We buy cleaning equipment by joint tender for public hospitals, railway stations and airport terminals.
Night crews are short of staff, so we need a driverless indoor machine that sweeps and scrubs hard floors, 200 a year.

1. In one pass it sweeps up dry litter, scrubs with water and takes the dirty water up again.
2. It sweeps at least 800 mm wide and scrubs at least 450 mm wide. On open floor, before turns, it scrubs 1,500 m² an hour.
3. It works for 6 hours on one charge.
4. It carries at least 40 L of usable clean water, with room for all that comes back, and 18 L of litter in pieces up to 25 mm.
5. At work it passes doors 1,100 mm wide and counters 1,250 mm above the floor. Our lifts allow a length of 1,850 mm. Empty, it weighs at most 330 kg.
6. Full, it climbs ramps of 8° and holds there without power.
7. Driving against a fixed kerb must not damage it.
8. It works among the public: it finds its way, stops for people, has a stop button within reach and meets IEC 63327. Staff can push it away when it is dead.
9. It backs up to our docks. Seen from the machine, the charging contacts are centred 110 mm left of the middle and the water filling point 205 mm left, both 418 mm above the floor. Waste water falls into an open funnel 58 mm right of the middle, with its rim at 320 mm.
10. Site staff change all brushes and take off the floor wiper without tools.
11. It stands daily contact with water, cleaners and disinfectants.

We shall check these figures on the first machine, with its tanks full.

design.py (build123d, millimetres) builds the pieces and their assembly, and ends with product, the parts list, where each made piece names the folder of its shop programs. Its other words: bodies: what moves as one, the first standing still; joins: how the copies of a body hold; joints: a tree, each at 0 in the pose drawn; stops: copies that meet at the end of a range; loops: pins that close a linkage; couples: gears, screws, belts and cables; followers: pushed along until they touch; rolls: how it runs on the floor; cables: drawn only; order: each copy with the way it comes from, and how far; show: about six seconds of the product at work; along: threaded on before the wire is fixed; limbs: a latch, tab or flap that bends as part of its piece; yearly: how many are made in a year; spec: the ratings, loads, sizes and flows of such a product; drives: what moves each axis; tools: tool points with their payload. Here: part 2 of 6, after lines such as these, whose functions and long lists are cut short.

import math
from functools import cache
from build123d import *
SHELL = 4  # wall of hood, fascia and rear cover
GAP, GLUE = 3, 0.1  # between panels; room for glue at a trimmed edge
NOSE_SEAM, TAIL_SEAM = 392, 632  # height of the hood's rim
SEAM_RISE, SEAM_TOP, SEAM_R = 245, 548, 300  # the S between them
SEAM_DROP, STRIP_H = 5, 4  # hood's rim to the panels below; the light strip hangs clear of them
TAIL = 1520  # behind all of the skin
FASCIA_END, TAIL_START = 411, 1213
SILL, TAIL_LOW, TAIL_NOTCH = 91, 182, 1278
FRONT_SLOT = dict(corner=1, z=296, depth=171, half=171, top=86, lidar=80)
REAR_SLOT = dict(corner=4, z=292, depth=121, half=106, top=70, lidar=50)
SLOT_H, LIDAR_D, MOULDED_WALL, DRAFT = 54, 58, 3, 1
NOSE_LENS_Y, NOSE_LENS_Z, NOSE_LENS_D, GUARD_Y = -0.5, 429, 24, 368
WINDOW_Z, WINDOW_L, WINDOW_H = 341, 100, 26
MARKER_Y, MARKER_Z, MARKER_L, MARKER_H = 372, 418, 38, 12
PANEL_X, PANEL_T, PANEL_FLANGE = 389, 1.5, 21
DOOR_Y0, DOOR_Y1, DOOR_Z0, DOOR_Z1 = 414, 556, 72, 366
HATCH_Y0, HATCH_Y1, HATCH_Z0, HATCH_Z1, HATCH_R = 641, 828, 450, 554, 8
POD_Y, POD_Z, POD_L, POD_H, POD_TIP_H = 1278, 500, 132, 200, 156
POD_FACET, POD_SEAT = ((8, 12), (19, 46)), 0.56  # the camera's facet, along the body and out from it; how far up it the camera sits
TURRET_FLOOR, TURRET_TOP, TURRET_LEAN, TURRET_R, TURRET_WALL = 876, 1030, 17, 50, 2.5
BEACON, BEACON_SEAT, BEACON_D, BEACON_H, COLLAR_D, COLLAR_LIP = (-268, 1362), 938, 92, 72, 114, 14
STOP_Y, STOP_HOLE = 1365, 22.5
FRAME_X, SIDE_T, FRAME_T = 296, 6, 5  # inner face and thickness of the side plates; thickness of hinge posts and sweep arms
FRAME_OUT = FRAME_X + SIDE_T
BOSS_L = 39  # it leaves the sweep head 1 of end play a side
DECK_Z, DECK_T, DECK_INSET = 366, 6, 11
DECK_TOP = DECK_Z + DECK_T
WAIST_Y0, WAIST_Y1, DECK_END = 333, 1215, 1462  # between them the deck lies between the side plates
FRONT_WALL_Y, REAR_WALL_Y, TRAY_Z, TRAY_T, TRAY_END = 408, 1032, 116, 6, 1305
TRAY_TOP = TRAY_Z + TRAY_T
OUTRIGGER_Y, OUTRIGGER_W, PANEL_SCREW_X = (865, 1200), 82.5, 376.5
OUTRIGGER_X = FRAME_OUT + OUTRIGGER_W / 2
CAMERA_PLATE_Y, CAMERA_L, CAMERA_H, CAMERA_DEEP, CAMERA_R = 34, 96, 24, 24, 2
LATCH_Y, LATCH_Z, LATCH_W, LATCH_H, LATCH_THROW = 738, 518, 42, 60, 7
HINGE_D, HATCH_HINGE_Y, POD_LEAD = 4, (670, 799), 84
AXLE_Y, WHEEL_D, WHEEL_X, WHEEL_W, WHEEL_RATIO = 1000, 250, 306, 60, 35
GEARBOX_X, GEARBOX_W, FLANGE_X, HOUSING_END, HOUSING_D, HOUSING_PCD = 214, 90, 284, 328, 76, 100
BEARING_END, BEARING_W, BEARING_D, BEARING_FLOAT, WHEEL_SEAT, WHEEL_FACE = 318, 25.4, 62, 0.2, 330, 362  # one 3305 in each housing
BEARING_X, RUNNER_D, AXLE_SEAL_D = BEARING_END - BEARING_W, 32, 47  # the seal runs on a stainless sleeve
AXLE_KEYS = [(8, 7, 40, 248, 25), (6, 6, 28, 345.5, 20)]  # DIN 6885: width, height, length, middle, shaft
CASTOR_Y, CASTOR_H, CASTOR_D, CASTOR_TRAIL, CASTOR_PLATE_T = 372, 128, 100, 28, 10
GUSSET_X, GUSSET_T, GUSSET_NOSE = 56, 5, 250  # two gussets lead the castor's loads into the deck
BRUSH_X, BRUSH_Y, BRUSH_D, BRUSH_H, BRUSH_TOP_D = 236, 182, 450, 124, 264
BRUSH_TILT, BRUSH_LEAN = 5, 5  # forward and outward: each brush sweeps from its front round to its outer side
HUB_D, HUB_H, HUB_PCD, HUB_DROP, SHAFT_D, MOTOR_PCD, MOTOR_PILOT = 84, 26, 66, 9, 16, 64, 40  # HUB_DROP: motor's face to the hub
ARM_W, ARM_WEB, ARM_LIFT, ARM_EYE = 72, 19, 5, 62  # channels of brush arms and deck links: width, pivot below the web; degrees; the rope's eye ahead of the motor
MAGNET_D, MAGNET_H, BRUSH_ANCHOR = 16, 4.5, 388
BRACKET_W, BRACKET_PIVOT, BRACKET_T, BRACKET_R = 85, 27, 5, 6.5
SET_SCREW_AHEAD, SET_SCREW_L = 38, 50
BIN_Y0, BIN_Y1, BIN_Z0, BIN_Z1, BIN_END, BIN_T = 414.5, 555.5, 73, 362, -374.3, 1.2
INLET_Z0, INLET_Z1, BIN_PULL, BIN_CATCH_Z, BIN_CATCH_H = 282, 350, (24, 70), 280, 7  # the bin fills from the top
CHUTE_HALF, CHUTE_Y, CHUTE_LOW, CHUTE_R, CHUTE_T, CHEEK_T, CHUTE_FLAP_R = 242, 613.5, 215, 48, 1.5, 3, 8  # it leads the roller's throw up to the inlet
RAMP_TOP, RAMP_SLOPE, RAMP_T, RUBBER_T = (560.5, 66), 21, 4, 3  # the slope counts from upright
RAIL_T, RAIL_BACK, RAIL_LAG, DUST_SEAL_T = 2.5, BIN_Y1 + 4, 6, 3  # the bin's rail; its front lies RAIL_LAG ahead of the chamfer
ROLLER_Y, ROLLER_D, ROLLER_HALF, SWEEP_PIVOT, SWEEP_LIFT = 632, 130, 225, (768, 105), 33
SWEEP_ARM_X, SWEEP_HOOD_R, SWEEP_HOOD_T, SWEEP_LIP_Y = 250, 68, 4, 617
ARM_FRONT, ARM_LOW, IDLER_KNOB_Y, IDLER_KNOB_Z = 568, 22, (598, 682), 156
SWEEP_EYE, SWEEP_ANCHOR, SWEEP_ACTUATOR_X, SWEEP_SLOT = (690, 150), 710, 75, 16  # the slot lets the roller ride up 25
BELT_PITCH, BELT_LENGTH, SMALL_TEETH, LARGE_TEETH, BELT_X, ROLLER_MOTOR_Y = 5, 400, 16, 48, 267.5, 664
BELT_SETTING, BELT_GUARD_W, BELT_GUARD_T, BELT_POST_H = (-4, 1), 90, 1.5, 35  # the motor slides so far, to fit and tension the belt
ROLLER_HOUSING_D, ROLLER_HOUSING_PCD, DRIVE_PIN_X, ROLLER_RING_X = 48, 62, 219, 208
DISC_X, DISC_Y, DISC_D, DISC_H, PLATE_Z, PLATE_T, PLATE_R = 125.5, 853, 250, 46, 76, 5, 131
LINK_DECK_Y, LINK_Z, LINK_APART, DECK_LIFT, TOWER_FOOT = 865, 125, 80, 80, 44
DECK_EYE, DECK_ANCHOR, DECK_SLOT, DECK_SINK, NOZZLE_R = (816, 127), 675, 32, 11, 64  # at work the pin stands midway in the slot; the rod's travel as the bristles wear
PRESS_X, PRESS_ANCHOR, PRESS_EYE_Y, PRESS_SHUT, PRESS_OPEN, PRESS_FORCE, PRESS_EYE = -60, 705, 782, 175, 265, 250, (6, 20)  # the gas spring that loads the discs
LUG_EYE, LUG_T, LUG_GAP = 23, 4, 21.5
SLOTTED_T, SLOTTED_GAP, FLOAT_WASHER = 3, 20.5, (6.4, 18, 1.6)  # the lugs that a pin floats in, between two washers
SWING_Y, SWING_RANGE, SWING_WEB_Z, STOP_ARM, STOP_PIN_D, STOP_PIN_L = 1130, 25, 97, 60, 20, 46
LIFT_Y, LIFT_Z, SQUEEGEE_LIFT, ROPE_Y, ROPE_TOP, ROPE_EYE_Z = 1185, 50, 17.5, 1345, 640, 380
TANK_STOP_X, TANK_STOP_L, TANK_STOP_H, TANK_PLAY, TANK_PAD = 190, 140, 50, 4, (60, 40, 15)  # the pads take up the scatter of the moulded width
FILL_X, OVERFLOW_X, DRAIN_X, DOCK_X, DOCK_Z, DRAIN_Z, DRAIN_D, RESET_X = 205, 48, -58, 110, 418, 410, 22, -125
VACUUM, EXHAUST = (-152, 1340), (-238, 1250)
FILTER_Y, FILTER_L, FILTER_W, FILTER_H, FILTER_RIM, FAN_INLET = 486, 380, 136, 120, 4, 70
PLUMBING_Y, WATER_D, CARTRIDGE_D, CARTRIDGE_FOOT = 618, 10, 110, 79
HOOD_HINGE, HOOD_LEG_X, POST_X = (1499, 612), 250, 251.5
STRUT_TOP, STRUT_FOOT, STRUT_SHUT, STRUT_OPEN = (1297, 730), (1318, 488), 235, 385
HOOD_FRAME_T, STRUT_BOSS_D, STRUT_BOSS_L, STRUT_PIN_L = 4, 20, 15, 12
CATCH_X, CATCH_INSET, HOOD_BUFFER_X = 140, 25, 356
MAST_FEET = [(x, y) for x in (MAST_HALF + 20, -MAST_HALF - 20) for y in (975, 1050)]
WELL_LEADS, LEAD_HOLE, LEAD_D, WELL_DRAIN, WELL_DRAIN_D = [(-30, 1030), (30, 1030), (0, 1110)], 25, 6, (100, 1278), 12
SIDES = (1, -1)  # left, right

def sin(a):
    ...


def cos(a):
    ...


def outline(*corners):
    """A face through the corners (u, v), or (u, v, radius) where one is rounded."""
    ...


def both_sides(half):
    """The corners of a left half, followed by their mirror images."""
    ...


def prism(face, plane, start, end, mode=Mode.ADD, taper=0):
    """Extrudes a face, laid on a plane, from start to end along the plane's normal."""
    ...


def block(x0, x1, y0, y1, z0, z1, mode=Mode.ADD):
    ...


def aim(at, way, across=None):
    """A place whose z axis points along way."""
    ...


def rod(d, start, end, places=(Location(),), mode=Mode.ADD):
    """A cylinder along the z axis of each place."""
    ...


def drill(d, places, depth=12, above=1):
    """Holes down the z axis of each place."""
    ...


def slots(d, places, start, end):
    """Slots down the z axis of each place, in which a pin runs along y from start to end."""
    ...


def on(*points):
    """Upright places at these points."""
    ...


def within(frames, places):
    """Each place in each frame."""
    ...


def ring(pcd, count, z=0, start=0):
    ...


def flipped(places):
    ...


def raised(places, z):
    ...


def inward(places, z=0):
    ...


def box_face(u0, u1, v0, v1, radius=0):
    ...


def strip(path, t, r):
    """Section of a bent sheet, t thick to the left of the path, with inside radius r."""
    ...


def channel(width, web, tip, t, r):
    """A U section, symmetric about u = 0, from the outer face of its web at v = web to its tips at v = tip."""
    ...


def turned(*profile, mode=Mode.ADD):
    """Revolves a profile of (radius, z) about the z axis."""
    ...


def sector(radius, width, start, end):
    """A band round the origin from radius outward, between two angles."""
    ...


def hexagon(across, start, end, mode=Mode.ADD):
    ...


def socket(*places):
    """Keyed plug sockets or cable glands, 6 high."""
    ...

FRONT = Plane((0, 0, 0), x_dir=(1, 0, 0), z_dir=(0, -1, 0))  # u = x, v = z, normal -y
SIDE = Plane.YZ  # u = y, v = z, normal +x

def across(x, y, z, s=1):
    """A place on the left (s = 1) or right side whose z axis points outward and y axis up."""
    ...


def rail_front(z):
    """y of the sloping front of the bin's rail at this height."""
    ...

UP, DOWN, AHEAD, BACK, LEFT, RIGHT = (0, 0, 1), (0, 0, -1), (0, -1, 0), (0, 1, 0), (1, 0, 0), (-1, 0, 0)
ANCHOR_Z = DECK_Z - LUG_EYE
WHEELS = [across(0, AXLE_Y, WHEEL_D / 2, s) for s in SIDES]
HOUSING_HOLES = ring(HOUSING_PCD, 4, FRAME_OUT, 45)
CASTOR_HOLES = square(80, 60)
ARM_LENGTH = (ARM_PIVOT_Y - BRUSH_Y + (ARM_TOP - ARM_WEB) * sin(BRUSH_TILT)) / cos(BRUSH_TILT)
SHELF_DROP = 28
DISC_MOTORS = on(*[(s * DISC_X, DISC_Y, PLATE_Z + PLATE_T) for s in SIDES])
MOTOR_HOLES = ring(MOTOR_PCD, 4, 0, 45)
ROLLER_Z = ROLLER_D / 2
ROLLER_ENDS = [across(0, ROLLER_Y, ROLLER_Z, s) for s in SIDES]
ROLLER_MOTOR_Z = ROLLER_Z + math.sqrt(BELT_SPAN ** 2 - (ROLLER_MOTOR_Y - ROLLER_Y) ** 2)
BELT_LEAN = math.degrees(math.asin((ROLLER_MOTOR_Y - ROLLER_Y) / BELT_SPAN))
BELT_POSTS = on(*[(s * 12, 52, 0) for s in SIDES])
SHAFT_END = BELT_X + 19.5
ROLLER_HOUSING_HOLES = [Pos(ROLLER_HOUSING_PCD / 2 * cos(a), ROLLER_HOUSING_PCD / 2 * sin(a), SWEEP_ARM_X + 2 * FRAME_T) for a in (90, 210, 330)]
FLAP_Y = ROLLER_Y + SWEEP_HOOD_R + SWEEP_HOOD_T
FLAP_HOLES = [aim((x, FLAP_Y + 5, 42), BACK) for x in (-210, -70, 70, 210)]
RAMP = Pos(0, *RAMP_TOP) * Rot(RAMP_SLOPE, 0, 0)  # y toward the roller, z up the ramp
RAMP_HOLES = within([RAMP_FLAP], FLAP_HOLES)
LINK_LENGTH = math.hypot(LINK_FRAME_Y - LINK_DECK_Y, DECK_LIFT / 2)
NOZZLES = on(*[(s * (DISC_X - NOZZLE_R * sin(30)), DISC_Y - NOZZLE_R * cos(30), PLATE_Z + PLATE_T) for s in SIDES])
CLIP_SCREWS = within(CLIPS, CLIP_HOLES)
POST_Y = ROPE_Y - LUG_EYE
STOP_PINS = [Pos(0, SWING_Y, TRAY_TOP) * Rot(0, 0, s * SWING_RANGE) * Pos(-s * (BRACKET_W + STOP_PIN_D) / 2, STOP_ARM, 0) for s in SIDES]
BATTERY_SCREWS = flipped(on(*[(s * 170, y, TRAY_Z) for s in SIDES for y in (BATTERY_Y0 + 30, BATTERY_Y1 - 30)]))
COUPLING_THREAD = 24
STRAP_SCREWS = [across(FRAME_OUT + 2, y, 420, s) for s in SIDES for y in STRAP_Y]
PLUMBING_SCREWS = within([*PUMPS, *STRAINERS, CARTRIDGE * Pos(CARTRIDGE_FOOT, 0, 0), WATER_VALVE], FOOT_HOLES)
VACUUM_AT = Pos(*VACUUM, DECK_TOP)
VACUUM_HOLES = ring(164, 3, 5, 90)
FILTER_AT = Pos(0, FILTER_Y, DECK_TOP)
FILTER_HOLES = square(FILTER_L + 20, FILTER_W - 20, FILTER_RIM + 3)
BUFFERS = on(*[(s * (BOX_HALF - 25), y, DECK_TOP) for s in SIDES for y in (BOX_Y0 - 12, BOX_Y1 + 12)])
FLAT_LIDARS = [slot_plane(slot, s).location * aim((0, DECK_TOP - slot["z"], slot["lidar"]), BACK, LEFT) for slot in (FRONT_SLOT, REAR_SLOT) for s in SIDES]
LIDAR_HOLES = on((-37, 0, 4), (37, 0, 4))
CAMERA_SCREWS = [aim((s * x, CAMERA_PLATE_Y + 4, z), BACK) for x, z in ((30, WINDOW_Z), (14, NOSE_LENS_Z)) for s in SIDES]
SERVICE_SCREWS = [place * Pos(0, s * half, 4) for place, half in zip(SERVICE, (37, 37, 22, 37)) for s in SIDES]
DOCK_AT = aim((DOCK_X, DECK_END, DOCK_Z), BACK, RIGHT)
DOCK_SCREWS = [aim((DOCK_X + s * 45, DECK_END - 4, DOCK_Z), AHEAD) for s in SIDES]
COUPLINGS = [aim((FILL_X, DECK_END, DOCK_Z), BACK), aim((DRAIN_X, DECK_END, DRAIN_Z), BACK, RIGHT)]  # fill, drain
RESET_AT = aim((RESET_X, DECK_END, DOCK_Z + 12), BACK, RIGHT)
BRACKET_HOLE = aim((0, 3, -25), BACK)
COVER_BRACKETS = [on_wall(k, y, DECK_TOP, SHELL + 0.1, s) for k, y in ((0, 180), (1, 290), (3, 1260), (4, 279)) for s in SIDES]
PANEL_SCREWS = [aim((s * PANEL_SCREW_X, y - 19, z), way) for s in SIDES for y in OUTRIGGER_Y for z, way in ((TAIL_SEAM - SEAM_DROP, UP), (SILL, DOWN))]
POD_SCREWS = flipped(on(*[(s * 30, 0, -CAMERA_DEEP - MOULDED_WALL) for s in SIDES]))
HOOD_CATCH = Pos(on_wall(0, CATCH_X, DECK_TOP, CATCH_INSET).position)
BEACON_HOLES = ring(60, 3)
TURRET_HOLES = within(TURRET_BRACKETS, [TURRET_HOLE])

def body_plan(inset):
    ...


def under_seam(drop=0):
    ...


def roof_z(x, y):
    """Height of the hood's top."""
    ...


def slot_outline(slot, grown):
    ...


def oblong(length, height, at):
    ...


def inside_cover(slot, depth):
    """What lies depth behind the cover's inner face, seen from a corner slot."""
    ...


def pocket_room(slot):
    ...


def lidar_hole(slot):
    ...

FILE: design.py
def pocket_body(slot):
    """The tub and its rim, before the cover's face and the room are cut from them."""
    with BuildPart(mode=Mode.PRIVATE) as body:
        rim, top, half = SLOT_H / 2 + 11, slot["top"], slot["half"]
        prism(outline(*both_sides([(top + 8, rim), (half + 8, 0), (half + 8, -28), (half - 16, -rim)])), Plane.XY, -MOULDED_WALL, slot["depth"], taper=-DRAFT)
        add(inside_cover(slot, MOULDED_WALL), mode=Mode.SUBTRACT)
        prism(slot_outline(slot, MOULDED_WALL), Plane.XY, -MOULDED_WALL, slot["depth"], taper=-DRAFT)
    return body.part


def sensor_pocket(slot):
    """The liner behind a corner slot, with a rim that is bonded to the cover."""
    with BuildPart() as pocket:
        add(pocket_body(slot))
        add(inside_cover(slot, 0), mode=Mode.INTERSECT)
        add(pocket_room(slot), mode=Mode.SUBTRACT)
        drill(LIDAR_D + 4, [lidar_hole(slot)], depth=30)
    return pocket.part


def make_front_pocket():
    return sensor_pocket(FRONT_SLOT)


def make_rear_pocket():
    return sensor_pocket(REAR_SLOT)


def mirrored(piece):
    with BuildPart() as other:
        add(piece.mirror(Plane.YZ))
    return other.part


def hood_holes():
    floor = [(x, y, TURRET_FLOOR) for x, y in MAST_FEET] + [p.position for p in TURRET_HOLES]
    keyholes = [(p.position.X, p.position.Y) for p in within(on((*BEACON, 0)), BEACON_HOLES)]  # to the beacon's screws
    return [(NOSE_LENS_D, [aim((0, 0, NOSE_LENS_Z), (0, -1, 0))]), (5.5, [Pos(p) for p in floor]), (LEAD_HOLE, on(*[(x, y, TURRET_FLOOR) for x, y in WELL_LEADS])),
            (WELL_DRAIN_D, on((*WELL_DRAIN, TURRET_FLOOR))), (STOP_HOLE, on((0, STOP_Y, roof_z(0, STOP_Y)))), (14, on((*BEACON, roof_z(*BEACON)))), (9, on(*[(*p, roof_z(*p)) for p in keyholes]))]


def rear_windows():
    top = TAIL_SEAM + 20
    notches = [outline(*[(s * x, z, 7) for x, z in ((HOOD_LEG_X - 22, 590), (POST_X + 16, 590), (POST_X + 16, top), (HOOD_LEG_X - 22, top))]) for s in SIDES]
    return [*notches, outline(*[(x, z, 10) for x, z in ((RESET_X - 24, 380), (FILL_X + 24, 380), (FILL_X + 24, 452), (RESET_X - 24, 452))])]


def side_panel(left):
    """Steel, with a return flange above and below. The left one has the bin's door and the hatch."""
    t, top = PANEL_T, TAIL_SEAM - SEAM_DROP
    start, end, inner = FASCIA_END + GAP, TAIL_START - GAP, PANEL_X - PANEL_FLANGE
    with BuildPart() as panel:
        prism(under_seam(SEAM_DROP), SIDE, PANEL_X - t, PANEL_X)
        block(0, 400, start, end, SILL + 2 * t, top - 2 * t, Mode.INTERSECT)
        prism(strip([(PANEL_X, top - 10), (PANEL_X, top), (inner, top)], t, t), FRONT, -end, -(SEAM_TOP + 106))
        prism(strip([(inner, SILL), (PANEL_X, SILL), (PANEL_X, SILL + 10)], t, t), FRONT, -end, -(DOOR_Y1 + 2))
        drill(4.5, [p for p in PANEL_SCREWS if p.position.X > 0], depth=3)
        if left:
            block(380, 400, 400, DOOR_Y1 + 2, 0, DOOR_Z1 + 2, Mode.SUBTRACT)
            prism(hatch_outline(0), SIDE, 380, 400, Mode.SUBTRACT)
    return panel.part


def make_side_panel_left():
    return side_panel(True)


def make_side_panel_right():
    return mirrored(side_panel(False))


def hatch_outline(gap):
    y0, y1, z0, z1 = HATCH_Y0 + gap, HATCH_Y1 - gap, HATCH_Z0 + (HINGE_D if gap else 0), HATCH_Z1 - gap
    return outline(*[(y, z, HATCH_R - gap) for y, z in ((y0, z0), (y1, z0), (y1, z1), (y0, z1))])


def make_hatch():
    with BuildPart() as hatch:
        prism(hatch_outline(1.5), SIDE, PANEL_X - PANEL_T, PANEL_X)
        block(380, 400, LATCH_Y - LATCH_W / 2, LATCH_Y + LATCH_W / 2, LATCH_Z - LATCH_H / 2, LATCH_Z + LATCH_H / 2, Mode.SUBTRACT)
    return hatch.part


def make_hatch_stop():
    with BuildPart() as stop:
        prism(outline(*[(y, z, 3) for y, z in ((-15, -8), (15, -8), (15, 22), (-15, 22))]), SIDE, -PANEL_T, 0)
    return stop.part


def hinge_half(y0, up):
    """Half of a weld-on hinge, whose axis is y: a barrel with a leaf behind the sheet."""
    with BuildPart() as half:
        rod(HINGE_D, y0, y0 + 18, [aim((0, 0, 0), (0, 1, 0))])
        block(-2 * PANEL_T, -PANEL_T, y0, y0 + 18, 0, 14 * up)
        rod(2 if up < 0 else 2.1, -10, 14, [aim((0, 0, 0), (0, 1, 0))], Mode.ADD if up < 0 else Mode.SUBTRACT)
    return half.part


def make_hinge_pin_half():
    return hinge_half(-18.05, -1)


def make_hinge_sleeve_half():
    return hinge_half(0.05, 1)


def make_latch_body():
    with BuildPart() as body:  # flush slam latch: z out of the hatch, y up
        block(-LATCH_W / 2, LATCH_W / 2, -LATCH_H / 2, LATCH_H / 2, -16, 0)
        block(-LATCH_W / 2 - 2, LATCH_W / 2 + 2, -LATCH_H / 2 - 2, LATCH_H / 2, -3, -PANEL_T)
        block(-13, 13, -16, 21, -13, 1, Mode.SUBTRACT)
        block(-8.1, 8.1, 0, 40, -8.1, -PANEL_T, Mode.SUBTRACT)
    return body.part


def make_latch_slider():
    with BuildPart() as slider:
        block(-12.9, 12.9, -16 + LATCH_THROW, 21, -12.9, -0.5)
        block(-9.9, 9.9, -13 + LATCH_THROW, 17, -10, 0, Mode.SUBTRACT)  # finger pocket
        tip = HATCH_Z1 - LATCH_Z + LATCH_THROW - 3
        prism(outline((20, -8), (tip - 5, -8), (tip, -3), (tip, -PANEL_T - 0.1), (20, -PANEL_T - 0.1)), SIDE, -8, 8)  # bolt with its lead-in
    return slider.part


def pod_camera_seat():
    (y0, h0), (y1, h1) = POD_FACET
    return aim((0, y0 + (y1 - y0) * POD_SEAT, h0 + (h1 - h0) * POD_SEAT), (0, h0 - h1, y1 - y0), LEFT)


def pod_body(depth):
    """The pod, or the room depth inside it: x up the body, y rearward, z out of it."""
    (y0, h0), (y1, h1) = POD_FACET
    sections = [(SIDE, outline((-y0, -h0), (y0, h0), (y1, h1, 4), (POD_L - 8, 14, 6), (POD_L, 2), (POD_L - 4.3, -14))),
                (FRONT, outline(*both_sides([(POD_H - POD_TIP_H / 2 - 4, -h0 - 6), (POD_TIP_H / 2 + 4, h0 + 6), (POD_TIP_H / 2 - 1, h1 + 8)])))]
    with BuildPart(mode=Mode.PRIVATE) as body:
        block(-POD_H, POD_H, -20, POD_L + 20, 0, h1)
        for plane, section in sections:
            prism(offset(section, -depth, mode=Mode.PRIVATE) if depth else section, plane, -200, 200, Mode.INTERSECT)
    return body.part


def pod_socket(grown=0):
    """The room for the camera, or with its wall."""
    half_l, half_h, r = CAMERA_L / 2 + 0.2 + grown, CAMERA_H / 2 + 0.2 + grown, CAMERA_R + grown
    section = outline(*both_sides([(half_l, -half_h, r), (half_l + 0.3 * grown, half_h + 4 * grown, r)]))
    return prism(section, Plane(pod_camera_seat()), -CAMERA_DEEP - grown, 40, Mode.PRIVATE, taper=-2.5)


def pod_room():
    return pod_body(MOULDED_WALL) - pod_socket(MOULDED_WALL)


POD_HOLES = [(14, [pod_camera_seat() * Pos(0, 0, -CAMERA_DEEP)]), (4.5, within([pod_camera_seat()], inward(POD_SCREWS, -MOULDED_WALL)))]


def make_camera_pod():
    with BuildPart() as pod:
        add(pod_body(0))
        add([pod_room(), pod_socket()], mode=Mode.SUBTRACT)
        for d, places in POD_HOLES:
            drill(d, places, depth=MOULDED_WALL)
    return pod.part


def make_window():
    with BuildPart() as window:
        prism(oblong(WINDOW_L - 0.4, WINDOW_H - 0.4, (0, WINDOW_Z)), FRONT, -6.5, -3.5)
    return window.part


def make_nose_lens():
    with BuildPart() as lens:
        turned((0, 0), (6, -0.6), (7, 0), (NOSE_LENS_D / 2 - 0.1, 0), (NOSE_LENS_D / 2 - 0.1, -4), (0, -4))
    return lens.part


def make_marker_lamp():
    with BuildPart() as lamp:
        prism(oblong(MARKER_L - 0.3, MARKER_H - 0.3, (0, 0)), Plane.XY, -12, 0)
    return lamp.part


def make_brush_guard():
    with BuildPart() as guard:  # x along the body, y up, z out; it hangs behind the fascia's lower edge
        prism(outline((-36, 26), (-36, -30, 10), (36, -30, 10), (36, 26)), Plane.XY, -5, 0)
        prism(oblong(64, 24, (0, -15)), Plane.XY, 0, SHELL)
        prism(oblong(36, 9, (0, -15)), Plane.XY, 1, SHELL, Mode.SUBTRACT)
    return guard.part


def make_brush_skirt():
    with BuildPart() as skirt:  # it keeps the side brush's litter under the body; x rearward, y up, from the fascia's lower edge
        prism(outline((-28, -5), (-28, -32, 10), (6, -128, 4), (22, -128, 4), (42, -62, 20), (42, -5)), Plane.XY, -RUBBER_T / 2, RUBBER_T / 2)
    return skirt.part


def make_cover_bracket():
    with BuildPart() as bracket:  # z out to the cover, y up; its foot lies on the deck
        prism(strip([(-31, 0), (3, 0), (3, -36)][::-1], 3, 4), SIDE, -15, 15)
        drill(5.5, [BRACKET_HOLE])
    return bracket.part


# ---------------------------------------------------------------- frame
def make_side_plate():
    with BuildPart() as plate:
        bin_bay = [(rail_front(92), 92), (rail_front(150), 150), (rail_front(150), DECK_Z - 1), (RAIL_BACK, DECK_Z - 1), (RAIL_BACK, BIN_Z0)]
        roller_bay = [(ARM_FRONT - 2, BIN_Z0), (ARM_FRONT - 2, 182, 8), (585, 205, 20), (585, 335, 25), (735, 335, 25), (735, 84, 10)]  # belt, idler plate and roller are changed through it
        prism(outline(
            (215, DECK_Z), (215, 345, 10), (398, 250, 30), (398, 128, 30), (420, 92, 8), *bin_bay, *roller_bay, (905, 84, 30), (940, 60, 30), (1060, 60, 30),
            (1105, TRAY_Z - 8, 30), (TRAY_END + 8, TRAY_Z - 8, 12), (TRAY_END + 8, 295, 30), (1380, 345, 10), (1380, DECK_Z), (WAIST_Y1 - 1, DECK_Z),
            (WAIST_Y1 - 1, 445, 10), (825, 445, 8), (825, 555, 10), (645, 555, 10), (645, 445, 8), (WAIST_Y0 + 1, 445, 10), (WAIST_Y0 + 1, DECK_Z)), SIDE, 0, SIDE_T)
        for window in (box_face(785, 945, 190, 335, 25), box_face(1075, 1270, 165, 335, 25)):
            prism(window, SIDE, 0, SIDE_T, Mode.SUBTRACT)
        shift = [Pos(-FRAME_X, 0, 0)]
        drill(HOUSING_D + 0.3, within(shift, [WHEELS[0] * Pos(0, 0, FRAME_OUT)]))
        drill(9, within(shift, within(WHEELS[:1], HOUSING_HOLES)))
        drill(6, within(shift, STRAP_SCREWS[:2]))
        drill(5, within(shift, SERVICE_SCREWS))
    return plate.part


def make_deck():
    with BuildPart() as deck:
        prism(body_plan(DECK_INSET), Plane.XY, DECK_Z, DECK_TOP)
        openings = [box_face(-450, 450, DECK_END, TAIL), box_face(-110, 110, ROPE_Y - 14, TAIL, 20), box_face(-165, 165, FILTER_Y - 45, FILTER_Y + 45, 15),
                    box_face(-50.2, 50.2, CAMERA_PLATE_Y, CAMERA_PLATE_Y + 4.4), box_face(-70, 70, 52, 88, 15), box_face(22, 54, PLUMBING_Y + 5, PLUMBING_Y + 23, 8)]
        for s in SIDES:
            openings += [box_face(s * FRAME_X, s * 450, WAIST_Y0, WAIST_Y1), box_face(s * 80, s * 240, 770, 950, 30), box_face(s * 80, s * 240, 1065, 1160, 30)]
        for opening in openings:
            prism(opening, Plane.XY, DECK_Z, DECK_TOP, Mode.SUBTRACT)
        drill(LIDAR_D + 4, FLAT_LIDARS)
        drill(50, on((*EXHAUST, DECK_TOP)))
        drill(4, within(FLAT_LIDARS, LIDAR_HOLES) + CLIP_SCREWS[2:])
        drill(5, [*within(COVER_BRACKETS, [BRACKET_HOLE]), *PLUMBING_SCREWS, *within([FILTER_AT], FILTER_HOLES)], depth=14)
        drill(6, [*BUFFERS, HOOD_CATCH, *within([VACUUM_AT], VACUUM_HOLES)])
    return deck.part


def make_front_wall():
    with BuildPart() as wall:
        prism(outline(*both_sides([(FRAME_X, DECK_Z), (FRAME_X, CASTOR_H + CASTOR_PLATE_T)])), FRONT, -FRONT_WALL_Y - 4, -FRONT_WALL_Y)
        for s in SIDES:
            prism(box_face(s * 85, s * 265, 250, 335, 25), FRONT, -FRONT_WALL_Y - 4, -FRONT_WALL_Y, Mode.SUBTRACT)
    return wall.part


def make_castor_plate():
    with BuildPart() as plate:
        prism(box_face(-68, 68, -52, 47, 8), Plane.XY, 0, CASTOR_PLATE_T)
        drill(8, CASTOR_HOLES, above=CASTOR_PLATE_T)
    return plate.part


def make_castor_gusset():
    with BuildPart() as gusset:  # welded to castor plate, front wall and deck
        foot = CASTOR_H + CASTOR_PLATE_T
        prism(outline((CASTOR_Y - 46, foot), (FRONT_WALL_Y, foot), (FRONT_WALL_Y, DECK_Z), (GUSSET_NOSE, DECK_Z), (GUSSET_NOSE, DECK_Z - 14, 6), (CASTOR_Y - 46, foot + 16, 6)), SIDE, -GUSSET_T / 2, GUSSET_T / 2)
        drill(18, [across(GUSSET_T, BRUSH_ANCHOR, ANCHOR_Z)])  # for the pin of the brushes' actuator
    return gusset.part


def pivot_bracket(below, above, holes):
    """A U whose web stands at y = BRACKET_PIVOT. A shoulder screw passes the cheek at +x and is tapped into the other."""
    with BuildPart() as bracket:
        prism(channel(BRACKET_W, BRACKET_PIVOT, -15, BRACKET_T, BRACKET_R), Plane.XY, -below, above)
        for s, d in ((1, 10.2), (-1, 8)):
            drill(d, [across(BRACKET_W / 2, 0, z, s) for z in holes], depth=BRACKET_T + 1)
    return bracket.part


def make_arm_bracket():
    return pivot_bracket(SHELF_DROP, SHELF_DROP, [0])


def make_link_bracket():
    return pivot_bracket(TOWER_FOOT, LINK_APART + 20, [0, LINK_APART])


def make_arm_shelf():
    with BuildPart() as shelf:
        prism(outline((-30, 0), (-30, -30, 8), (-14, -78, 8), (14, -78, 8), (30, -30, 8), (30, 0)), Plane.XY, -6, 0)
    return shelf.part


def make_rear_wall():
    with BuildPart() as wall:
        prism(box_face(-138, 138, TRAY_TOP, DECK_Z), FRONT, -REAR_WALL_Y - 4, -REAR_WALL_Y)
        for s in SIDES:
            prism(box_face(s * 60, s * 116, 165, 330, 25), FRONT, -REAR_WALL_Y - 4, -REAR_WALL_Y, Mode.SUBTRACT)
    return wall.part


def make_battery_tray():
    with BuildPart() as tray:
        prism(outline(*both_sides([(140, REAR_WALL_Y), (140, 1048, 10), (205, 1048, 6), (205, 1110, 20), (FRAME_X, 1110), (FRAME_X, TRAY_END)])), Plane.XY, TRAY_Z, TRAY_TOP)
        drill(9, BATTERY_SCREWS)
        drill(STOP_PIN_D + 0.2, STOP_PINS)
    return tray.part


def make_bin_rail():
    with BuildPart() as rail:  # the bin slides in this trough
        floor = BIN_Z0 - RAIL_T
        prism(strip([(rail_front(120), 120), (rail_front(floor), floor), (RAIL_BACK, floor), (RAIL_BACK, 100)], RAIL_T, RAIL_T), SIDE, -FRAME_OUT, FRAME_OUT)
    return rail.part


def make_bin_stop():
    with BuildPart() as stop:  # it carries the bin's magnet
        x, y = BIN_END - BIN_T - BIN_CATCH_H - 4, RAIL_BACK + 14
        prism(strip([(x, FILTER_Y - 22), (x, y), (-FRAME_OUT, y)][::-1], 4, 4), Plane.XY, BIN_CATCH_Z - 30, BIN_CATCH_Z + 30)
    return stop.part


def make_chute():
    with BuildPart() as chute:  # its front wall is the bin's back; its bend turns the litter into the inlet
        top = INLET_Z1 + 2 + CHUTE_T
        prism(strip([(CHUTE_Y, CHUTE_LOW), (CHUTE_Y, top), (BIN_Y1 + 1.5, top)], CHUTE_T, CHUTE_R), SIDE, -CHUTE_HALF, CHUTE_HALF)
    return chute.part


def make_chute_cheek():
    with BuildPart() as cheek:  # the sweep arms overlap it
        front, floor = BIN_Y1 + 1.5, BIN_Z0 - RAIL_T
        prism(outline((554, 44, 3), (590, 44), (590, 170, 8), (CHUTE_Y, 195, 8), (CHUTE_Y, DECK_Z), (front, DECK_Z), (front, 101), (RAIL_BACK, 101), (RAIL_BACK, floor), (554, floor)), SIDE, 0, CHEEK_T)
        drill(ROLLER_D + 3, [across(CHEEK_T, ROLLER_Y, ROLLER_Z)])  # the roller slides out past it
    return cheek.part


def make_ramp_bar():
    with BuildPart() as bar:
        block(-CHUTE_HALF, CHUTE_HALF, -RAMP_T, 0, -20, 3)
        drill(4, within([RAMP.inverse()], RAMP_HOLES))
    return bar.part


def make_tank_stop():
    with BuildPart() as stop:
        half = TANK_STOP_L / 2
        prism(outline(*both_sides([(half, 0), (half, TANK_STOP_H, 12)])), FRONT, -2, 2)
    return stop.part


def make_outrigger():
    with BuildPart() as rigger:  # x from its middle; the tabs point forward
        half, low, high = OUTRIGGER_W / 2, SILL + PANEL_T, TAIL_SEAM - SEAM_DROP - PANEL_T
        prism(strip([(-30, low), (0, low), (0, high), (-30, high)], 4, 4), SIDE, -half, half)
        prism(box_face(-24, 24, 385, 590, 20), FRONT, -1, 5, Mode.SUBTRACT)
        prism(box_face(-24, 24, 150, 335, 20), FRONT, -1, 5, Mode.SUBTRACT)
        drill(4, [aim((s * (PANEL_SCREW_X - OUTRIGGER_X), -19, z), way) for s in SIDES for z, way in ((high, UP), (low, DOWN))], depth=5)
        drill(6, on(*[(s * (HOOD_BUFFER_X - OUTRIGGER_X), -19, high) for s in SIDES]), depth=5)
    return rigger.part


def make_lug():
    with BuildPart() as lug:  # a bent fork; its eye is the origin, its foot at y = -LUG_EYE
        prism(channel(LUG_GAP + 2 * LUG_T, -LUG_EYE, 10, LUG_T, LUG_T), Plane((0, 0, 0), x_dir=UP, z_dir=RIGHT), -14, 14)
        prism(outline(*both_sides([(14, -LUG_EYE), (14, 10 - LUG_EYE), (9, 10, 8)])), Plane.XY, -LUG_GAP, LUG_GAP, Mode.INTERSECT)
        rod(6.4, -LUG_GAP, LUG_GAP, mode=Mode.SUBTRACT)
    return lug.part


def make_hinge_post():
    with BuildPart() as post:
        y, z = HOOD_HINGE
        prism(outline((1290, DECK_TOP), (DECK_END, DECK_TOP), (DECK_END, z - 14, 6), (y + 13, z - 14, 12), (y + 13, z + 13, 12), (1420, z + 13, 20), (1296, 512, 20)), SIDE, 0, FRAME_T)
        prism(outline((1335, 410, 15), (1428, 410, 15), (1428, 585, 15), (1362, 520, 15)), SIDE, 0, FRAME_T, Mode.SUBTRACT)
        drill(8, [across(FRAME_T, *HOOD_HINGE)])
        drill(STRUT_BOSS_D + 0.2, [across(FRAME_T, *STRUT_FOOT)])
    return post.part


def make_dock_plate():
    with BuildPart() as plate:
        prism(box_face(-POST_X, POST_X, DECK_TOP, 470), FRONT, -DECK_END, -DECK_END + 4)
        drill(COUPLING_THREAD, COUPLINGS)
        drill(5.5, DOCK_SCREWS)
        drill(30, [DOCK_AT])
        drill(STOP_HOLE, [RESET_AT])
    return plate.part


def make_actuator_post():
    with BuildPart() as post:
        prism(channel(76, POST_Y, POST_Y - 28, 4, 4), Plane.XY, DECK_TOP, ROPE_TOP + 26)
        drill(4, CLIP_SCREWS[:2])
    return post.part

def make_camera_plate():
    with BuildPart() as plate:
        prism(box_face(-50, 50, WINDOW_Z - 18, NOSE_LENS_Z + 22, 6), FRONT, -CAMERA_PLATE_Y - 4, -CAMERA_PLATE_Y)
        drill(4.5, CAMERA_SCREWS)
        drill(16, [aim((0, CAMERA_PLATE_Y + 4, z), BACK) for z in (WINDOW_Z, NOSE_LENS_Z)])
    return plate.part


def chamfered_bar(d, length, c=0.5):
    return [(0, 0), (d / 2 - c, 0), (d / 2, c), (d / 2, length - c), (d / 2 - c, length), (0, length)]


BOSS_PROFILE, POST_PROFILE = chamfered_bar(25, BOSS_L), chamfered_bar(36, TRAY_Z - SWING_WEB_Z - 1)
PIN_PROFILE, STRUT_BOSS_PROFILE = chamfered_bar(STOP_PIN_D, STOP_PIN_L), chamfered_bar(STRUT_BOSS_D, STRUT_BOSS_L)


def make_pivot_boss():
    with BuildPart() as boss:
        turned(*BOSS_PROFILE)
        rod(8, 0, BOSS_L, mode=Mode.SUBTRACT)
    return boss.part


def make_strut_boss():
    with BuildPart() as boss:
        turned(*STRUT_BOSS_PROFILE)
        rod(6, 0, STRUT_BOSS_L, mode=Mode.SUBTRACT)
    return boss.part


def make_swing_post():
    with BuildPart() as post:
        turned(*POST_PROFILE)
        rod(10, 0, 40, mode=Mode.SUBTRACT)
    return post.part


def make_stop_pin():
    with BuildPart() as pin:
        turned(*PIN_PROFILE)
    return pin.part


# ---------------------------------------------------------------- wheel drives; z runs out along the axle, y is up
def keyway(width, height, length, middle, shaft, mode=Mode.SUBTRACT):
    """A key, or its seat, on the +y side of a shaft along z."""
    floor = shaft / 2 - KEY_DEPTH[width]
    prism(oblong(length, width, (0, 0)), Plane((0, floor, middle), x_dir=UP, z_dir=BACK), 0, height, mode)


def keyway_top(d, width, height):
    return d / 2 - KEY_DEPTH[width] + height + 0.3


def keyed_bore(d, width, height, start, end):
    rod(d, start, end, mode=Mode.SUBTRACT)
    block(-width / 2, width / 2, 0, keyway_top(d, width, height), start, end, Mode.SUBTRACT)


def parallel_key(*sizes):
    with BuildPart() as key:
        keyway(*sizes, mode=Mode.ADD)
    return key.part


KEY_DEPTH = {5: 3, 6: 3.5, 8: 4}  # DIN 6885
AXLE_COLLAR = FLANGE_X + 3
# The end screw clamps wheel, sleeve and inner ring against the axle's collar
AXLE_PROFILE = [(0, GEARBOX_X + 2), (11.5, GEARBOX_X + 2), (12.5, GEARBOX_X + 3), (12.5, AXLE_COLLAR), (16, AXLE_COLLAR), (16, BEARING_X), (12.5, BEARING_X),
                (12.5, WHEEL_SEAT - 1.5), (12, WHEEL_SEAT - 0.5), (10, WHEEL_SEAT - 0.5), (10, WHEEL_FACE - 2), (9, WHEEL_FACE - 1), (0, WHEEL_FACE - 1)]
HOUSING_PROFILE = [(BEARING_D / 2 + 0.5, FLANGE_X), (57.5, FLANGE_X), (58, FLANGE_X + 0.5), (58, FRAME_X), (HOUSING_D / 2, FRAME_X), (HOUSING_D / 2, HOUSING_END - 1), (HOUSING_D / 2 - 1, HOUSING_END),
                   (AXLE_SEAL_D / 2 + 0.5, HOUSING_END), (AXLE_SEAL_D / 2, HOUSING_END - 1), (AXLE_SEAL_D / 2, BEARING_END), (BEARING_D / 2 - 0.01, BEARING_END), (BEARING_D / 2 - 0.01, FLANGE_X + 0.5)]  # N7 seat for the 3305, and one for the seal
RUNNER_PROFILE = [(13, BEARING_END), (RUNNER_D / 2 - 1, BEARING_END), (RUNNER_D / 2, BEARING_END + 2), (RUNNER_D / 2, WHEEL_SEAT - 0.5), (RUNNER_D / 2 - 0.5, WHEEL_SEAT),
                  (13, WHEEL_SEAT), (12.52, WHEEL_SEAT - 0.5), (12.52, BEARING_END + 0.5)]  # its cone leads into the seal's lip
AXLE_TAP = 24
MOTOR_AXIS = aim((0, 0, (GEARBOX_X + FLANGE_X) / 2), BACK)


def make_axle():
    with BuildPart() as axle:
        turned(*AXLE_PROFILE)
        for key in AXLE_KEYS:
            keyway(*key)
        drill(8, on((0, 0, WHEEL_FACE - 1)), depth=AXLE_TAP)
    return axle.part


def make_axle_sleeve():
    with BuildPart() as runner:
        turned(*RUNNER_PROFILE)
    return runner.part


def make_bearing_housing():
    with BuildPart() as housing:
        turned(*HOUSING_PROFILE)
        drill(9, HOUSING_HOLES, depth=20)
    return housing.part


def make_gearbox():
    with BuildPart() as box:
        prism(box_face(-GEARBOX_W / 2, GEARBOX_W / 2, -GEARBOX_W / 2, GEARBOX_W / 2, 14), Plane.XY, GEARBOX_X, FLANGE_X)
        rod(BEARING_D - 0.05, FLANGE_X, BEARING_X - BEARING_FLOAT)  # pilot; it keeps the outer ring in without pressing on it
        rod(64, 40, 59, [MOTOR_AXIS])
        rod(80, 59, 62, [MOTOR_AXIS])
        rod(40.1, GEARBOX_X, BEARING_X, mode=Mode.SUBTRACT)
        rod(72, GEARBOX_X + 8, FLANGE_X - 8, mode=Mode.SUBTRACT)
        rod(18, 0, 62, [MOTOR_AXIS], Mode.SUBTRACT)
        drill(8, HOUSING_HOLES, depth=FRAME_OUT - FLANGE_X + 16)
    return box.part


def make_gearbox_output():
    with BuildPart() as output:
        rod(40, GEARBOX_X, FLANGE_X)
        rod(68, GEARBOX_X + 8.1, FLANGE_X - 8.1)  # crown wheel
        keyed_bore(25, 8, 7, GEARBOX_X, FLANGE_X)
    return output.part


def make_wheel_stator():
    with BuildPart() as stator:
        rod(80, 62, 172, [MOTOR_AXIS])
        rod(46, 74, 160, [MOTOR_AXIS], Mode.SUBTRACT)
        rod(14.1, 62, 172, [MOTOR_AXIS], Mode.SUBTRACT)
        socket(WHEEL_SOCKET)
    return stator.part


def make_wheel_rotor():
    with BuildPart() as rotor:
        rod(14, 34.1, 215, [MOTOR_AXIS])
        rod(45, 74.1, 159.9, [MOTOR_AXIS])
    return rotor.part


def make_wheel_brake():
    with BuildPart() as brake:
        rod(76, 172, 204, [MOTOR_AXIS])
        rod(14.4, 172, 204, [MOTOR_AXIS], Mode.SUBTRACT)
        socket(BRAKE_SOCKET)  # takes the Bowden cable of the hand release
    return brake.part


def make_wheel_encoder():
    with BuildPart() as encoder:
        rod(50, 204, 224, [MOTOR_AXIS])
        rod(14.4, 204, 216, [MOTOR_AXIS], Mode.SUBTRACT)
    return encoder.part


WHEEL_SOCKET = aim((0, 150, (GEARBOX_X + FLANGE_X) / 2 - 40), DOWN)
BRAKE_SOCKET = aim((0, 188, (GEARBOX_X + FLANGE_X) / 2 - 38), DOWN)


def make_wheel_centre():
    with BuildPart() as centre:
        rim, out = WHEEL_D / 2 - 14, WHEEL_X + WHEEL_W
        turned((5, WHEEL_SEAT), (24, WHEEL_SEAT), (26, out - 16), (rim - 8, out - 12, 6), (rim - 6, WHEEL_X + 2), (rim, WHEEL_X + 2), (rim, out - 2), (20, out - 2), (18, WHEEL_FACE), (5, WHEEL_FACE))
        keyed_bore(20, 6, 6, WHEEL_SEAT, WHEEL_FACE)
    return centre.part


def make_tyre():
    with BuildPart() as tyre:
        r, out = WHEEL_D / 2, WHEEL_X + WHEEL_W
        turned((r - 14, WHEEL_X), (r, WHEEL_X, 8), (r, out, 8), (r - 14, out))
    return tyre.part


CASTOR_AXLE = aim((0, CASTOR_TRAIL, CASTOR_D / 2 - CASTOR_H), LEFT)


def make_castor_top():
    with BuildPart() as top:
        prism(box_face(-50, 50, -42.5, 42.5, 8), Plane.XY, -3, 0)
        drill(9, CASTOR_HOLES)
        turned((0, -3), (29, -3), (29, -8), (6, -8), (6, -16.1), (10, -16.1), (10, -19), (0, -19))  # ball race and king pin
    return top.part


def make_castor_fork():
    with BuildPart() as fork:
        z = CASTOR_D / 2 - CASTOR_H
        prism(channel(46, -13, z - 14, 3, 3), FRONT, -60, 40)
        prism(outline((-30, -13), (32, -13), (CASTOR_TRAIL + 15, z - 13, 12), (CASTOR_TRAIL - 11, z - 13, 10), (-30, -26)), SIDE, -30, 30, Mode.INTERSECT)
        rod(62, -13, -8.05)
        rod(12.1, -20, 0, mode=Mode.SUBTRACT)
        rod(10, -25, 25, [CASTOR_AXLE])
        for s in SIDES:
            rod(16, s * 23, s * 28, [CASTOR_AXLE])
    return fork.part


def plain_wheel(d, width, bore, hub):
    """A wheel about z with its middle at the origin."""
    with BuildPart() as wheel:
        r, w, b = d / 2, width / 2, bore / 2
        half = [(b, hub / 2), (b + 6, hub / 2), (b + 8, w - 3), (r - 12, w - 3), (r - 10, w), (r, w, 0.3 * w)]
        turned(*half, *[(c[0], -c[1], *c[2:]) for c in half[::-1]])
    return wheel.part


def make_castor_wheel():
    return plain_wheel(CASTOR_D, 32, 10.1, 39.8)


# ---------------------------------------------------------------- side brushes and discs
HUB_KEY = (5, 5, 16, -HUB_DROP - HUB_H / 2, SHAFT_D)
HUB_PROFILE = [(SHAFT_D / 2 + 0.5, 0), (HUB_D / 2 - 0.5, 0), (HUB_D / 2, 0.5), (HUB_D / 2, 10), (18, 10), (18, HUB_H - 0.5), (17.5, HUB_H), (SHAFT_D / 2 + 0.5, HUB_H), (SHAFT_D / 2, HUB_H - 0.5), (SHAFT_D / 2, 0.5)]
HUB_HOLES = ring(HUB_PCD, 3, 0, 30)
BACK_T, BRUSH_PLATE = 12, (48, 84, 2)  # back of a brush; bore, diameter and thickness of the steel plate in it


def dog_pockets(top):
    """Three pockets in a brush's back, down to the steel plate that is moulded in. The hub's magnets sit in them: they drive the brush, which is tipped off them by hand."""
    drill(MAGNET_D + 0.4, raised(HUB_HOLES, top), depth=MAGNET_H)
    add(Pos(0, 0, top - MAGNET_H - BRUSH_PLATE[2]) * sleeve(*BRUSH_PLATE), mode=Mode.SUBTRACT)


def make_side_brush():
    with BuildPart() as brush:
        r, top = BRUSH_D / 2, BRUSH_TOP_D / 2
        turned((r, 0), (top, BRUSH_H - 4), (top - 4, BRUSH_H), (16, BRUSH_H), (16, BRUSH_H - BACK_T), (top - 26, BRUSH_H - BACK_T), (r - 42, 0))
        dog_pockets(BRUSH_H)
    return brush.part


def make_disc_brush():
    with BuildPart() as brush:
        r = DISC_D / 2
        turned((r, 0), (r - 7, DISC_H - BACK_T), (r - 7, DISC_H), (NOZZLE_R + 10, DISC_H), (NOZZLE_R + 6, DISC_H - 6), (NOZZLE_R - 6, DISC_H - 6), (NOZZLE_R - 10, DISC_H),
               (16, DISC_H), (16, DISC_H - BACK_T), (NOZZLE_R + 10, DISC_H - BACK_T), (NOZZLE_R + 10, 0))  # the groove catches the water
        dog_pockets(DISC_H)
        drill(9, ring(2 * NOZZLE_R, 8, DISC_H), depth=BACK_T + 1)
    return brush.part


def make_brush_hub():
    with BuildPart() as hub:
        turned(*HUB_PROFILE)
        keyed_bore(SHAFT_D, 5, 5, 0, HUB_H)
        drill(6, HUB_HOLES, above=11)
    return hub.part


def make_brush_shaft():
    with BuildPart() as shaft:  # output of a brush gearmotor, whose face is at z = 0
        end = -HUB_DROP - HUB_H + 1
        turned((0, end), (SHAFT_D / 2 - 0.5, end), (SHAFT_D / 2, end + 0.5), (SHAFT_D / 2, -HUB_DROP), (11, -HUB_DROP), (11, 14), (20, 14), (20, 34), (0, 34))
        keyway(*HUB_KEY)
        rod(6, end, end + 18, mode=Mode.SUBTRACT)
    return shaft.part


def gearmotor_face():
    rod(MOTOR_PILOT - 0.1, -2.5, 0)
    rod(22.1, -3, 14, mode=Mode.SUBTRACT)
    rod(41, 13.9, 34.1, mode=Mode.SUBTRACT)
    drill(6, flipped(MOTOR_HOLES))


def make_side_brush_motor():
    with BuildPart() as motor:
        prism(box_face(-40, 40, -42, 42, 14), Plane.XY, 0, 55)
        rod(56, 40, 140, [aim((0, 0, 31), BACK)])
        gearmotor_face()
        socket(BRUSH_SOCKET)
    return motor.part


def make_disc_motor():
    with BuildPart() as motor:
        turned((0, 0), (50, 0), (50, 62, 4), (45, 64), (45, 170), (47, 170), (47, 190, 6), (0, 190))
        gearmotor_face()
        socket(DISC_SOCKET)
    return motor.part


BRUSH_SOCKET, DISC_SOCKET = Pos(0, 110, 58), aim((0, -45, 150), AHEAD)


def make_brush_arm():
    with BuildPart() as arm:  # its web's top is z = 0, under the motor
        lifted = BRUSH_TILT - ARM_LIFT
        tongue = (BRACKET_PIVOT - BRACKET_T + (ARM_WEB - 3) * sin(lifted)) / cos(lifted)  # meets the bracket at the top of the lift
        prism(channel(ARM_W, 0, -ARM_WEB - 13, 3, 3), FRONT, -ARM_LENGTH - 13, 44)
        prism(outline((-50, -21), (60, -21), (130, -40), (-50, -40)), SIDE, -40, 40, Mode.SUBTRACT)
        block(-27, 27, ARM_LENGTH, ARM_LENGTH + tongue, -3, 0)
        prism(outline(*both_sides([(27, -44), (12, -ARM_EYE - 12, 8)])), Plane.XY, -3, 0)
        drill(6.6, on((0, -ARM_EYE, 0)))
        drill(MOTOR_PILOT + 0.2, [Pos()])
        drill(6.6, MOTOR_HOLES)
        drill(8.4, on((0, ARM_LENGTH - SET_SCREW_AHEAD, 0)))
        drill(12, [across(ARM_W / 2, ARM_LENGTH, -ARM_WEB)], depth=ARM_W + 1)
    return arm.part


# ---------------------------------------------------------------- scrub deck
def make_scrub_plate():
    with BuildPart() as plate:
        rod(2 * PLATE_R, -PLATE_T, 0, DISC_MOTORS)
        block(-40, 40, PRESS_EYE_Y, DISC_Y + 60, PLATE_Z, PLATE_Z + PLATE_T)
        drill(MOTOR_PILOT + 0.2, DISC_MOTORS)
        drill(6.6, within(DISC_MOTORS, MOTOR_HOLES))
        drill(10, NOZZLES)
    return plate.part


def make_deck_lug():
    with BuildPart() as lug:  # the top of its slot is the origin
        foot = PLATE_Z + PLATE_T - DECK_EYE[1]
        prism(outline((-14, foot), (14, foot), (11, 11, 9), (-11, 11, 9)), Plane.XY, -SLOTTED_T / 2, SLOTTED_T / 2)
        slots(6.4, on((0, 0, LUG_T)), -0.2, 0.2 - DECK_SLOT)
    return lug.part


def make_deck_link():
    with BuildPart() as link:
        prism(channel(ARM_W, ARM_WEB, -13, 3, 4), FRONT, -LINK_LENGTH - 13, 13)
        drill(12, [across(ARM_W / 2, y, 0) for y in (0, LINK_LENGTH)], depth=ARM_W + 1)
    return link.part


def make_skirt_band():
    with BuildPart() as band:
        prism(sector(PLATE_R - 3.5, 1.5, -110, 110), Plane.XY, PLATE_Z - 36, PLATE_Z)
    return band.part


def make_skirt():
    with BuildPart() as skirt:
        prism(sector(PLATE_R - 2, 2, -110, 110), Plane.XY, 4, PLATE_Z - 8)
    return skirt.part


def make_nozzle():
    with BuildPart() as nozzle:
        hexagon(14, 0, 6)
        rod(10, -16, 20)
        rod(6, -16, 20, mode=Mode.SUBTRACT)
    return nozzle.part


# ---------------------------------------------------------------- sweep head and bin
COLLAR_X = ROLLER_HALF + 0.5  # the roller is pushed on the hubs' plugs over its O-rings, and slides out to the left when the idler plate is off
ROLLER_HUB_PROFILE = [(0, COLLAR_X - 24), (19, COLLAR_X - 24), (20, COLLAR_X - 23), (20, COLLAR_X), (22.5, COLLAR_X), (22.5, COLLAR_X + 4), (10, COLLAR_X + 4),
                      (10, SWEEP_ARM_X - 6), (7.5, SWEEP_ARM_X - 6), (7.5, SHAFT_END - 0.5), (7, SHAFT_END), (0, SHAFT_END)]
ROLLER_HOUSING_PROFILE = [(18, SWEEP_ARM_X - 8), (ROLLER_HOUSING_D / 2 - 0.5, SWEEP_ARM_X - 8), (ROLLER_HOUSING_D / 2, SWEEP_ARM_X - 7.5), (ROLLER_HOUSING_D / 2, SWEEP_ARM_X + 5), (37, SWEEP_ARM_X + 5),
                          (37, SWEEP_ARM_X + 9.5), (36.5, SWEEP_ARM_X + 10), (14, SWEEP_ARM_X + 10), (14, SWEEP_ARM_X + 5), (17.49, SWEEP_ARM_X + 5), (17.49, SWEEP_ARM_X - 7.5)]  # N7 seat for a 6202
PULLEY_SCREW_X, HUB_FLAT = BELT_X + 15, 6.5


def sweep_arm_outline(*top):
    y, z = SWEEP_PIVOT
    return outline((ROLLER_Y - 48, ARM_LOW, 25), (FLAP_Y + 4, ARM_LOW, 3), (FLAP_Y + 4, 75, 15), (y + 15, z - 17, 14), (y + 15, z + 13, 12), *top, (ARM_FRONT + 2, 195, 10), (ARM_FRONT, 60, 30))


def roller_seat():
    roller = across(FRAME_T, ROLLER_Y, ROLLER_Z)
    drill(ROLLER_HOUSING_D + 0.3, [roller])
    drill(5, within([roller * Pos(0, 0, -SWEEP_ARM_X - 2 * FRAME_T)], ROLLER_HOUSING_HOLES))


def make_sweep_arm():
    with BuildPart() as arm:  # on the right, with the drive
        prism(sweep_arm_outline((ROLLER_MOTOR_Y + 62, 160, 30), (ROLLER_MOTOR_Y + 40, ROLLER_MOTOR_Z + 44, 30), (ROLLER_MOTOR_Y - 40, ROLLER_MOTOR_Z + 44, 35)), SIDE, 0, FRAME_T)
        roller, motor = across(FRAME_T, ROLLER_Y, ROLLER_Z), across(FRAME_T, ROLLER_MOTOR_Y, ROLLER_MOTOR_Z)
        roller_seat()
        along_belt = [Rot(0, 0, -BELT_LEAN)]
        slots(MOTOR_PILOT + 0.2, within([motor], along_belt), *BELT_SETTING)
        slots(5.5, within(within([motor], MOTOR_HOLES), along_belt), *BELT_SETTING)
        drill(4, within(within([roller], along_belt), BELT_POSTS))
        drill(12, [across(FRAME_T, *SWEEP_PIVOT)])
    return arm.part


def idler_arch(gap):
    """The opening that the roller comes out through, less a gap."""
    r = SWEEP_HOOD_R - 1 - gap
    return outline((BIN_Y1, 0), (ROLLER_Y + r, 0), (ROLLER_Y + r, ROLLER_Z + r, r), (BIN_Y1, ROLLER_Z + r))


def make_idler_arm():
    with BuildPart() as arm:
        prism(sweep_arm_outline((IDLER_KNOB_Y[1] + 10, 195, 30)) - idler_arch(0), SIDE, 0, FRAME_T)
        drill(8, [across(FRAME_T, y, IDLER_KNOB_Z) for y in IDLER_KNOB_Y])
        drill(12, [across(FRAME_T, *SWEEP_PIVOT)])
    return arm.part


def make_idler_plate():
    with BuildPart() as plate:  # the arch locates it
        prism(sweep_arm_outline((IDLER_KNOB_Y[1] + 10, 195, 30)) & idler_arch(0.3), SIDE, 0, FRAME_T)
        roller_seat()
    return plate.part


def make_idler_bar():
    with BuildPart() as bar:  # welded on the idler plate; two knobs draw it against the arm
        prism(box_face(IDLER_KNOB_Y[0] - 18, IDLER_KNOB_Y[1] + 18, ROLLER_Z + 42, IDLER_KNOB_Z + 16, 12), SIDE, 0, FRAME_T)
        drill(8.4, [across(FRAME_T, y, IDLER_KNOB_Z) for y in IDLER_KNOB_Y])
    return bar.part


def make_sweep_hood():
    with BuildPart() as hood:  # it shuts the roller's chamber above and behind
        top = ROLLER_Z + SWEEP_HOOD_R + SWEEP_HOOD_T
        prism(strip([(FLAP_Y, 30), (FLAP_Y, top), (SWEEP_LIP_Y, top)], SWEEP_HOOD_T, SWEEP_HOOD_R), SIDE, -SWEEP_ARM_X, SWEEP_ARM_X)
        drill(4, FLAP_HOLES, depth=10)
    return hood.part


def make_sweep_lug():
    with BuildPart() as lug:  # the head hangs on the pin at the top of the slot
        y, z = SWEEP_EYE
        prism(outline((y - 38, z - 28), (y + 11, z - 75), (y + 11, z + 10, 9), (y - 11, z + 10, 9)), SIDE, -SLOTTED_T / 2, SLOTTED_T / 2)
        rod(2 * (SWEEP_HOOD_R + SWEEP_HOOD_T), -5, 5, ROLLER_ENDS[:1], Mode.SUBTRACT)
        slots(6.4, [across(LUG_T, y, z)], -0.2, 0.2 - SWEEP_SLOT)
    return lug.part


def make_flap():
    with BuildPart() as flap:
        prism(box_face(-SWEEP_ARM_X + 8, SWEEP_ARM_X - 8, 1, 54, 2), FRONT, -FLAP_Y - 3, -FLAP_Y)
        drill(4.5, FLAP_HOLES)
    return flap.part


def make_front_flap():
    with BuildPart() as flap:  # litter passes under it, and the roller throws it up its back
        prism(box_face(1 - CHUTE_HALF, CHUTE_HALF - 1, -15, 52, 2), FRONT, -FLAP_Y - RUBBER_T, -FLAP_Y)
        drill(4.5, FLAP_HOLES)
    return flap.part


def make_roller_skirt():
    with BuildPart() as skirt:
        prism(box_face(ROLLER_Y - 38, ROLLER_Y + SWEEP_HOOD_R - 3, 1, 38, 3), SIDE, 0, RUBBER_T)
    return skirt.part


def make_chute_flap():
    with BuildPart() as flap:  # a flat sheet, glued on the hood and bent up: it springs against the chute's back at any height of the head
        r = SWEEP_HOOD_R + SWEEP_HOOD_T
        prism(strip([(CHUTE_Y, CHUTE_LOW + 13), (CHUTE_Y, ROLLER_Z + r), (ROLLER_Y, ROLLER_Z + r)], RUBBER_T, CHUTE_FLAP_R), SIDE, 1 - SWEEP_ARM_X, SWEEP_ARM_X - 1)
        prism(Pos(ROLLER_Y, ROLLER_Z) * sector(r, RUBBER_T, 70, 90), SIDE, 1 - SWEEP_ARM_X, SWEEP_ARM_X - 1)
    return flap.part


def make_flap_strap():
    with BuildPart() as strap:
        prism(box_face(-SWEEP_ARM_X + 12, SWEEP_ARM_X - 12, 32, 52, 3), FRONT, -FLAP_Y - 5, -FLAP_Y - 3)
        drill(4.5, FLAP_HOLES)
    return strap.part


def make_roller():
    with BuildPart() as roller:  # six rows of bristles on a slotted core
        rod(64, -ROLLER_HALF, ROLLER_HALF)
        for k in range(6):
            prism(sector(30, ROLLER_D / 2 - 30, 60 * k - 17, 60 * k + 17), Plane.XY, -ROLLER_HALF, ROLLER_HALF)
        rod(40.3, -ROLLER_HALF, ROLLER_HALF, mode=Mode.SUBTRACT)
        for s in SIDES:
            block(-24, 24, -3.1, 3.1, s * (DRIVE_PIN_X - 4), s * ROLLER_HALF, Mode.SUBTRACT)
            rod(44, -1.65, 1.65, on((0, 0, s * ROLLER_RING_X)), Mode.SUBTRACT)
    return roller.part


def make_roller_ring():
    with BuildPart() as ring_:  # drawn free: groove and plug squeeze it by a fifth
        Torus(21, 1.25)
    return ring_.part


def make_roller_hub():
    with BuildPart() as hub:
        turned(*ROLLER_HUB_PROFILE)
        drill(6, [across(21, 0, DRIVE_PIN_X)], depth=42)
        block(-8, 8, HUB_FLAT, 8, PULLEY_SCREW_X - 5, FRAME_X, Mode.SUBTRACT)
    return hub.part


def make_roller_housing():
    with BuildPart() as housing:
        turned(*ROLLER_HOUSING_PROFILE)
        drill(5.5, ROLLER_HOUSING_HOLES, depth=5)
    return housing.part


def make_roller_motor():
    with BuildPart() as motor:
        turned((0, SWEEP_ARM_X - 150), (40, SWEEP_ARM_X - 150, 6), (40, SWEEP_ARM_X), (MOTOR_PILOT / 2 - 0.05, SWEEP_ARM_X), (MOTOR_PILOT / 2 - 0.05, SWEEP_ARM_X + 3), (0, SWEEP_ARM_X + 3))
        rod(10.1, SWEEP_ARM_X - 130, FRAME_X, mode=Mode.SUBTRACT)
        rod(46, SWEEP_ARM_X - 120, SWEEP_ARM_X - 20, mode=Mode.SUBTRACT)
        drill(5, within(on((0, 0, SWEEP_ARM_X)), MOTOR_HOLES))
        socket(ROLLER_SOCKET)
    return motor.part


ROLLER_SOCKET = aim((0, 39.5, SWEEP_ARM_X - 125), BACK)


def make_roller_rotor():
    with BuildPart() as rotor:
        rod(10, SWEEP_ARM_X - 129, SHAFT_END)
        rod(45, SWEEP_ARM_X - 119.9, SWEEP_ARM_X - 20.1)
        block(-6, 6, 4.5, 6, PULLEY_SCREW_X - 5, FRAME_X, Mode.SUBTRACT)
    return rotor.part
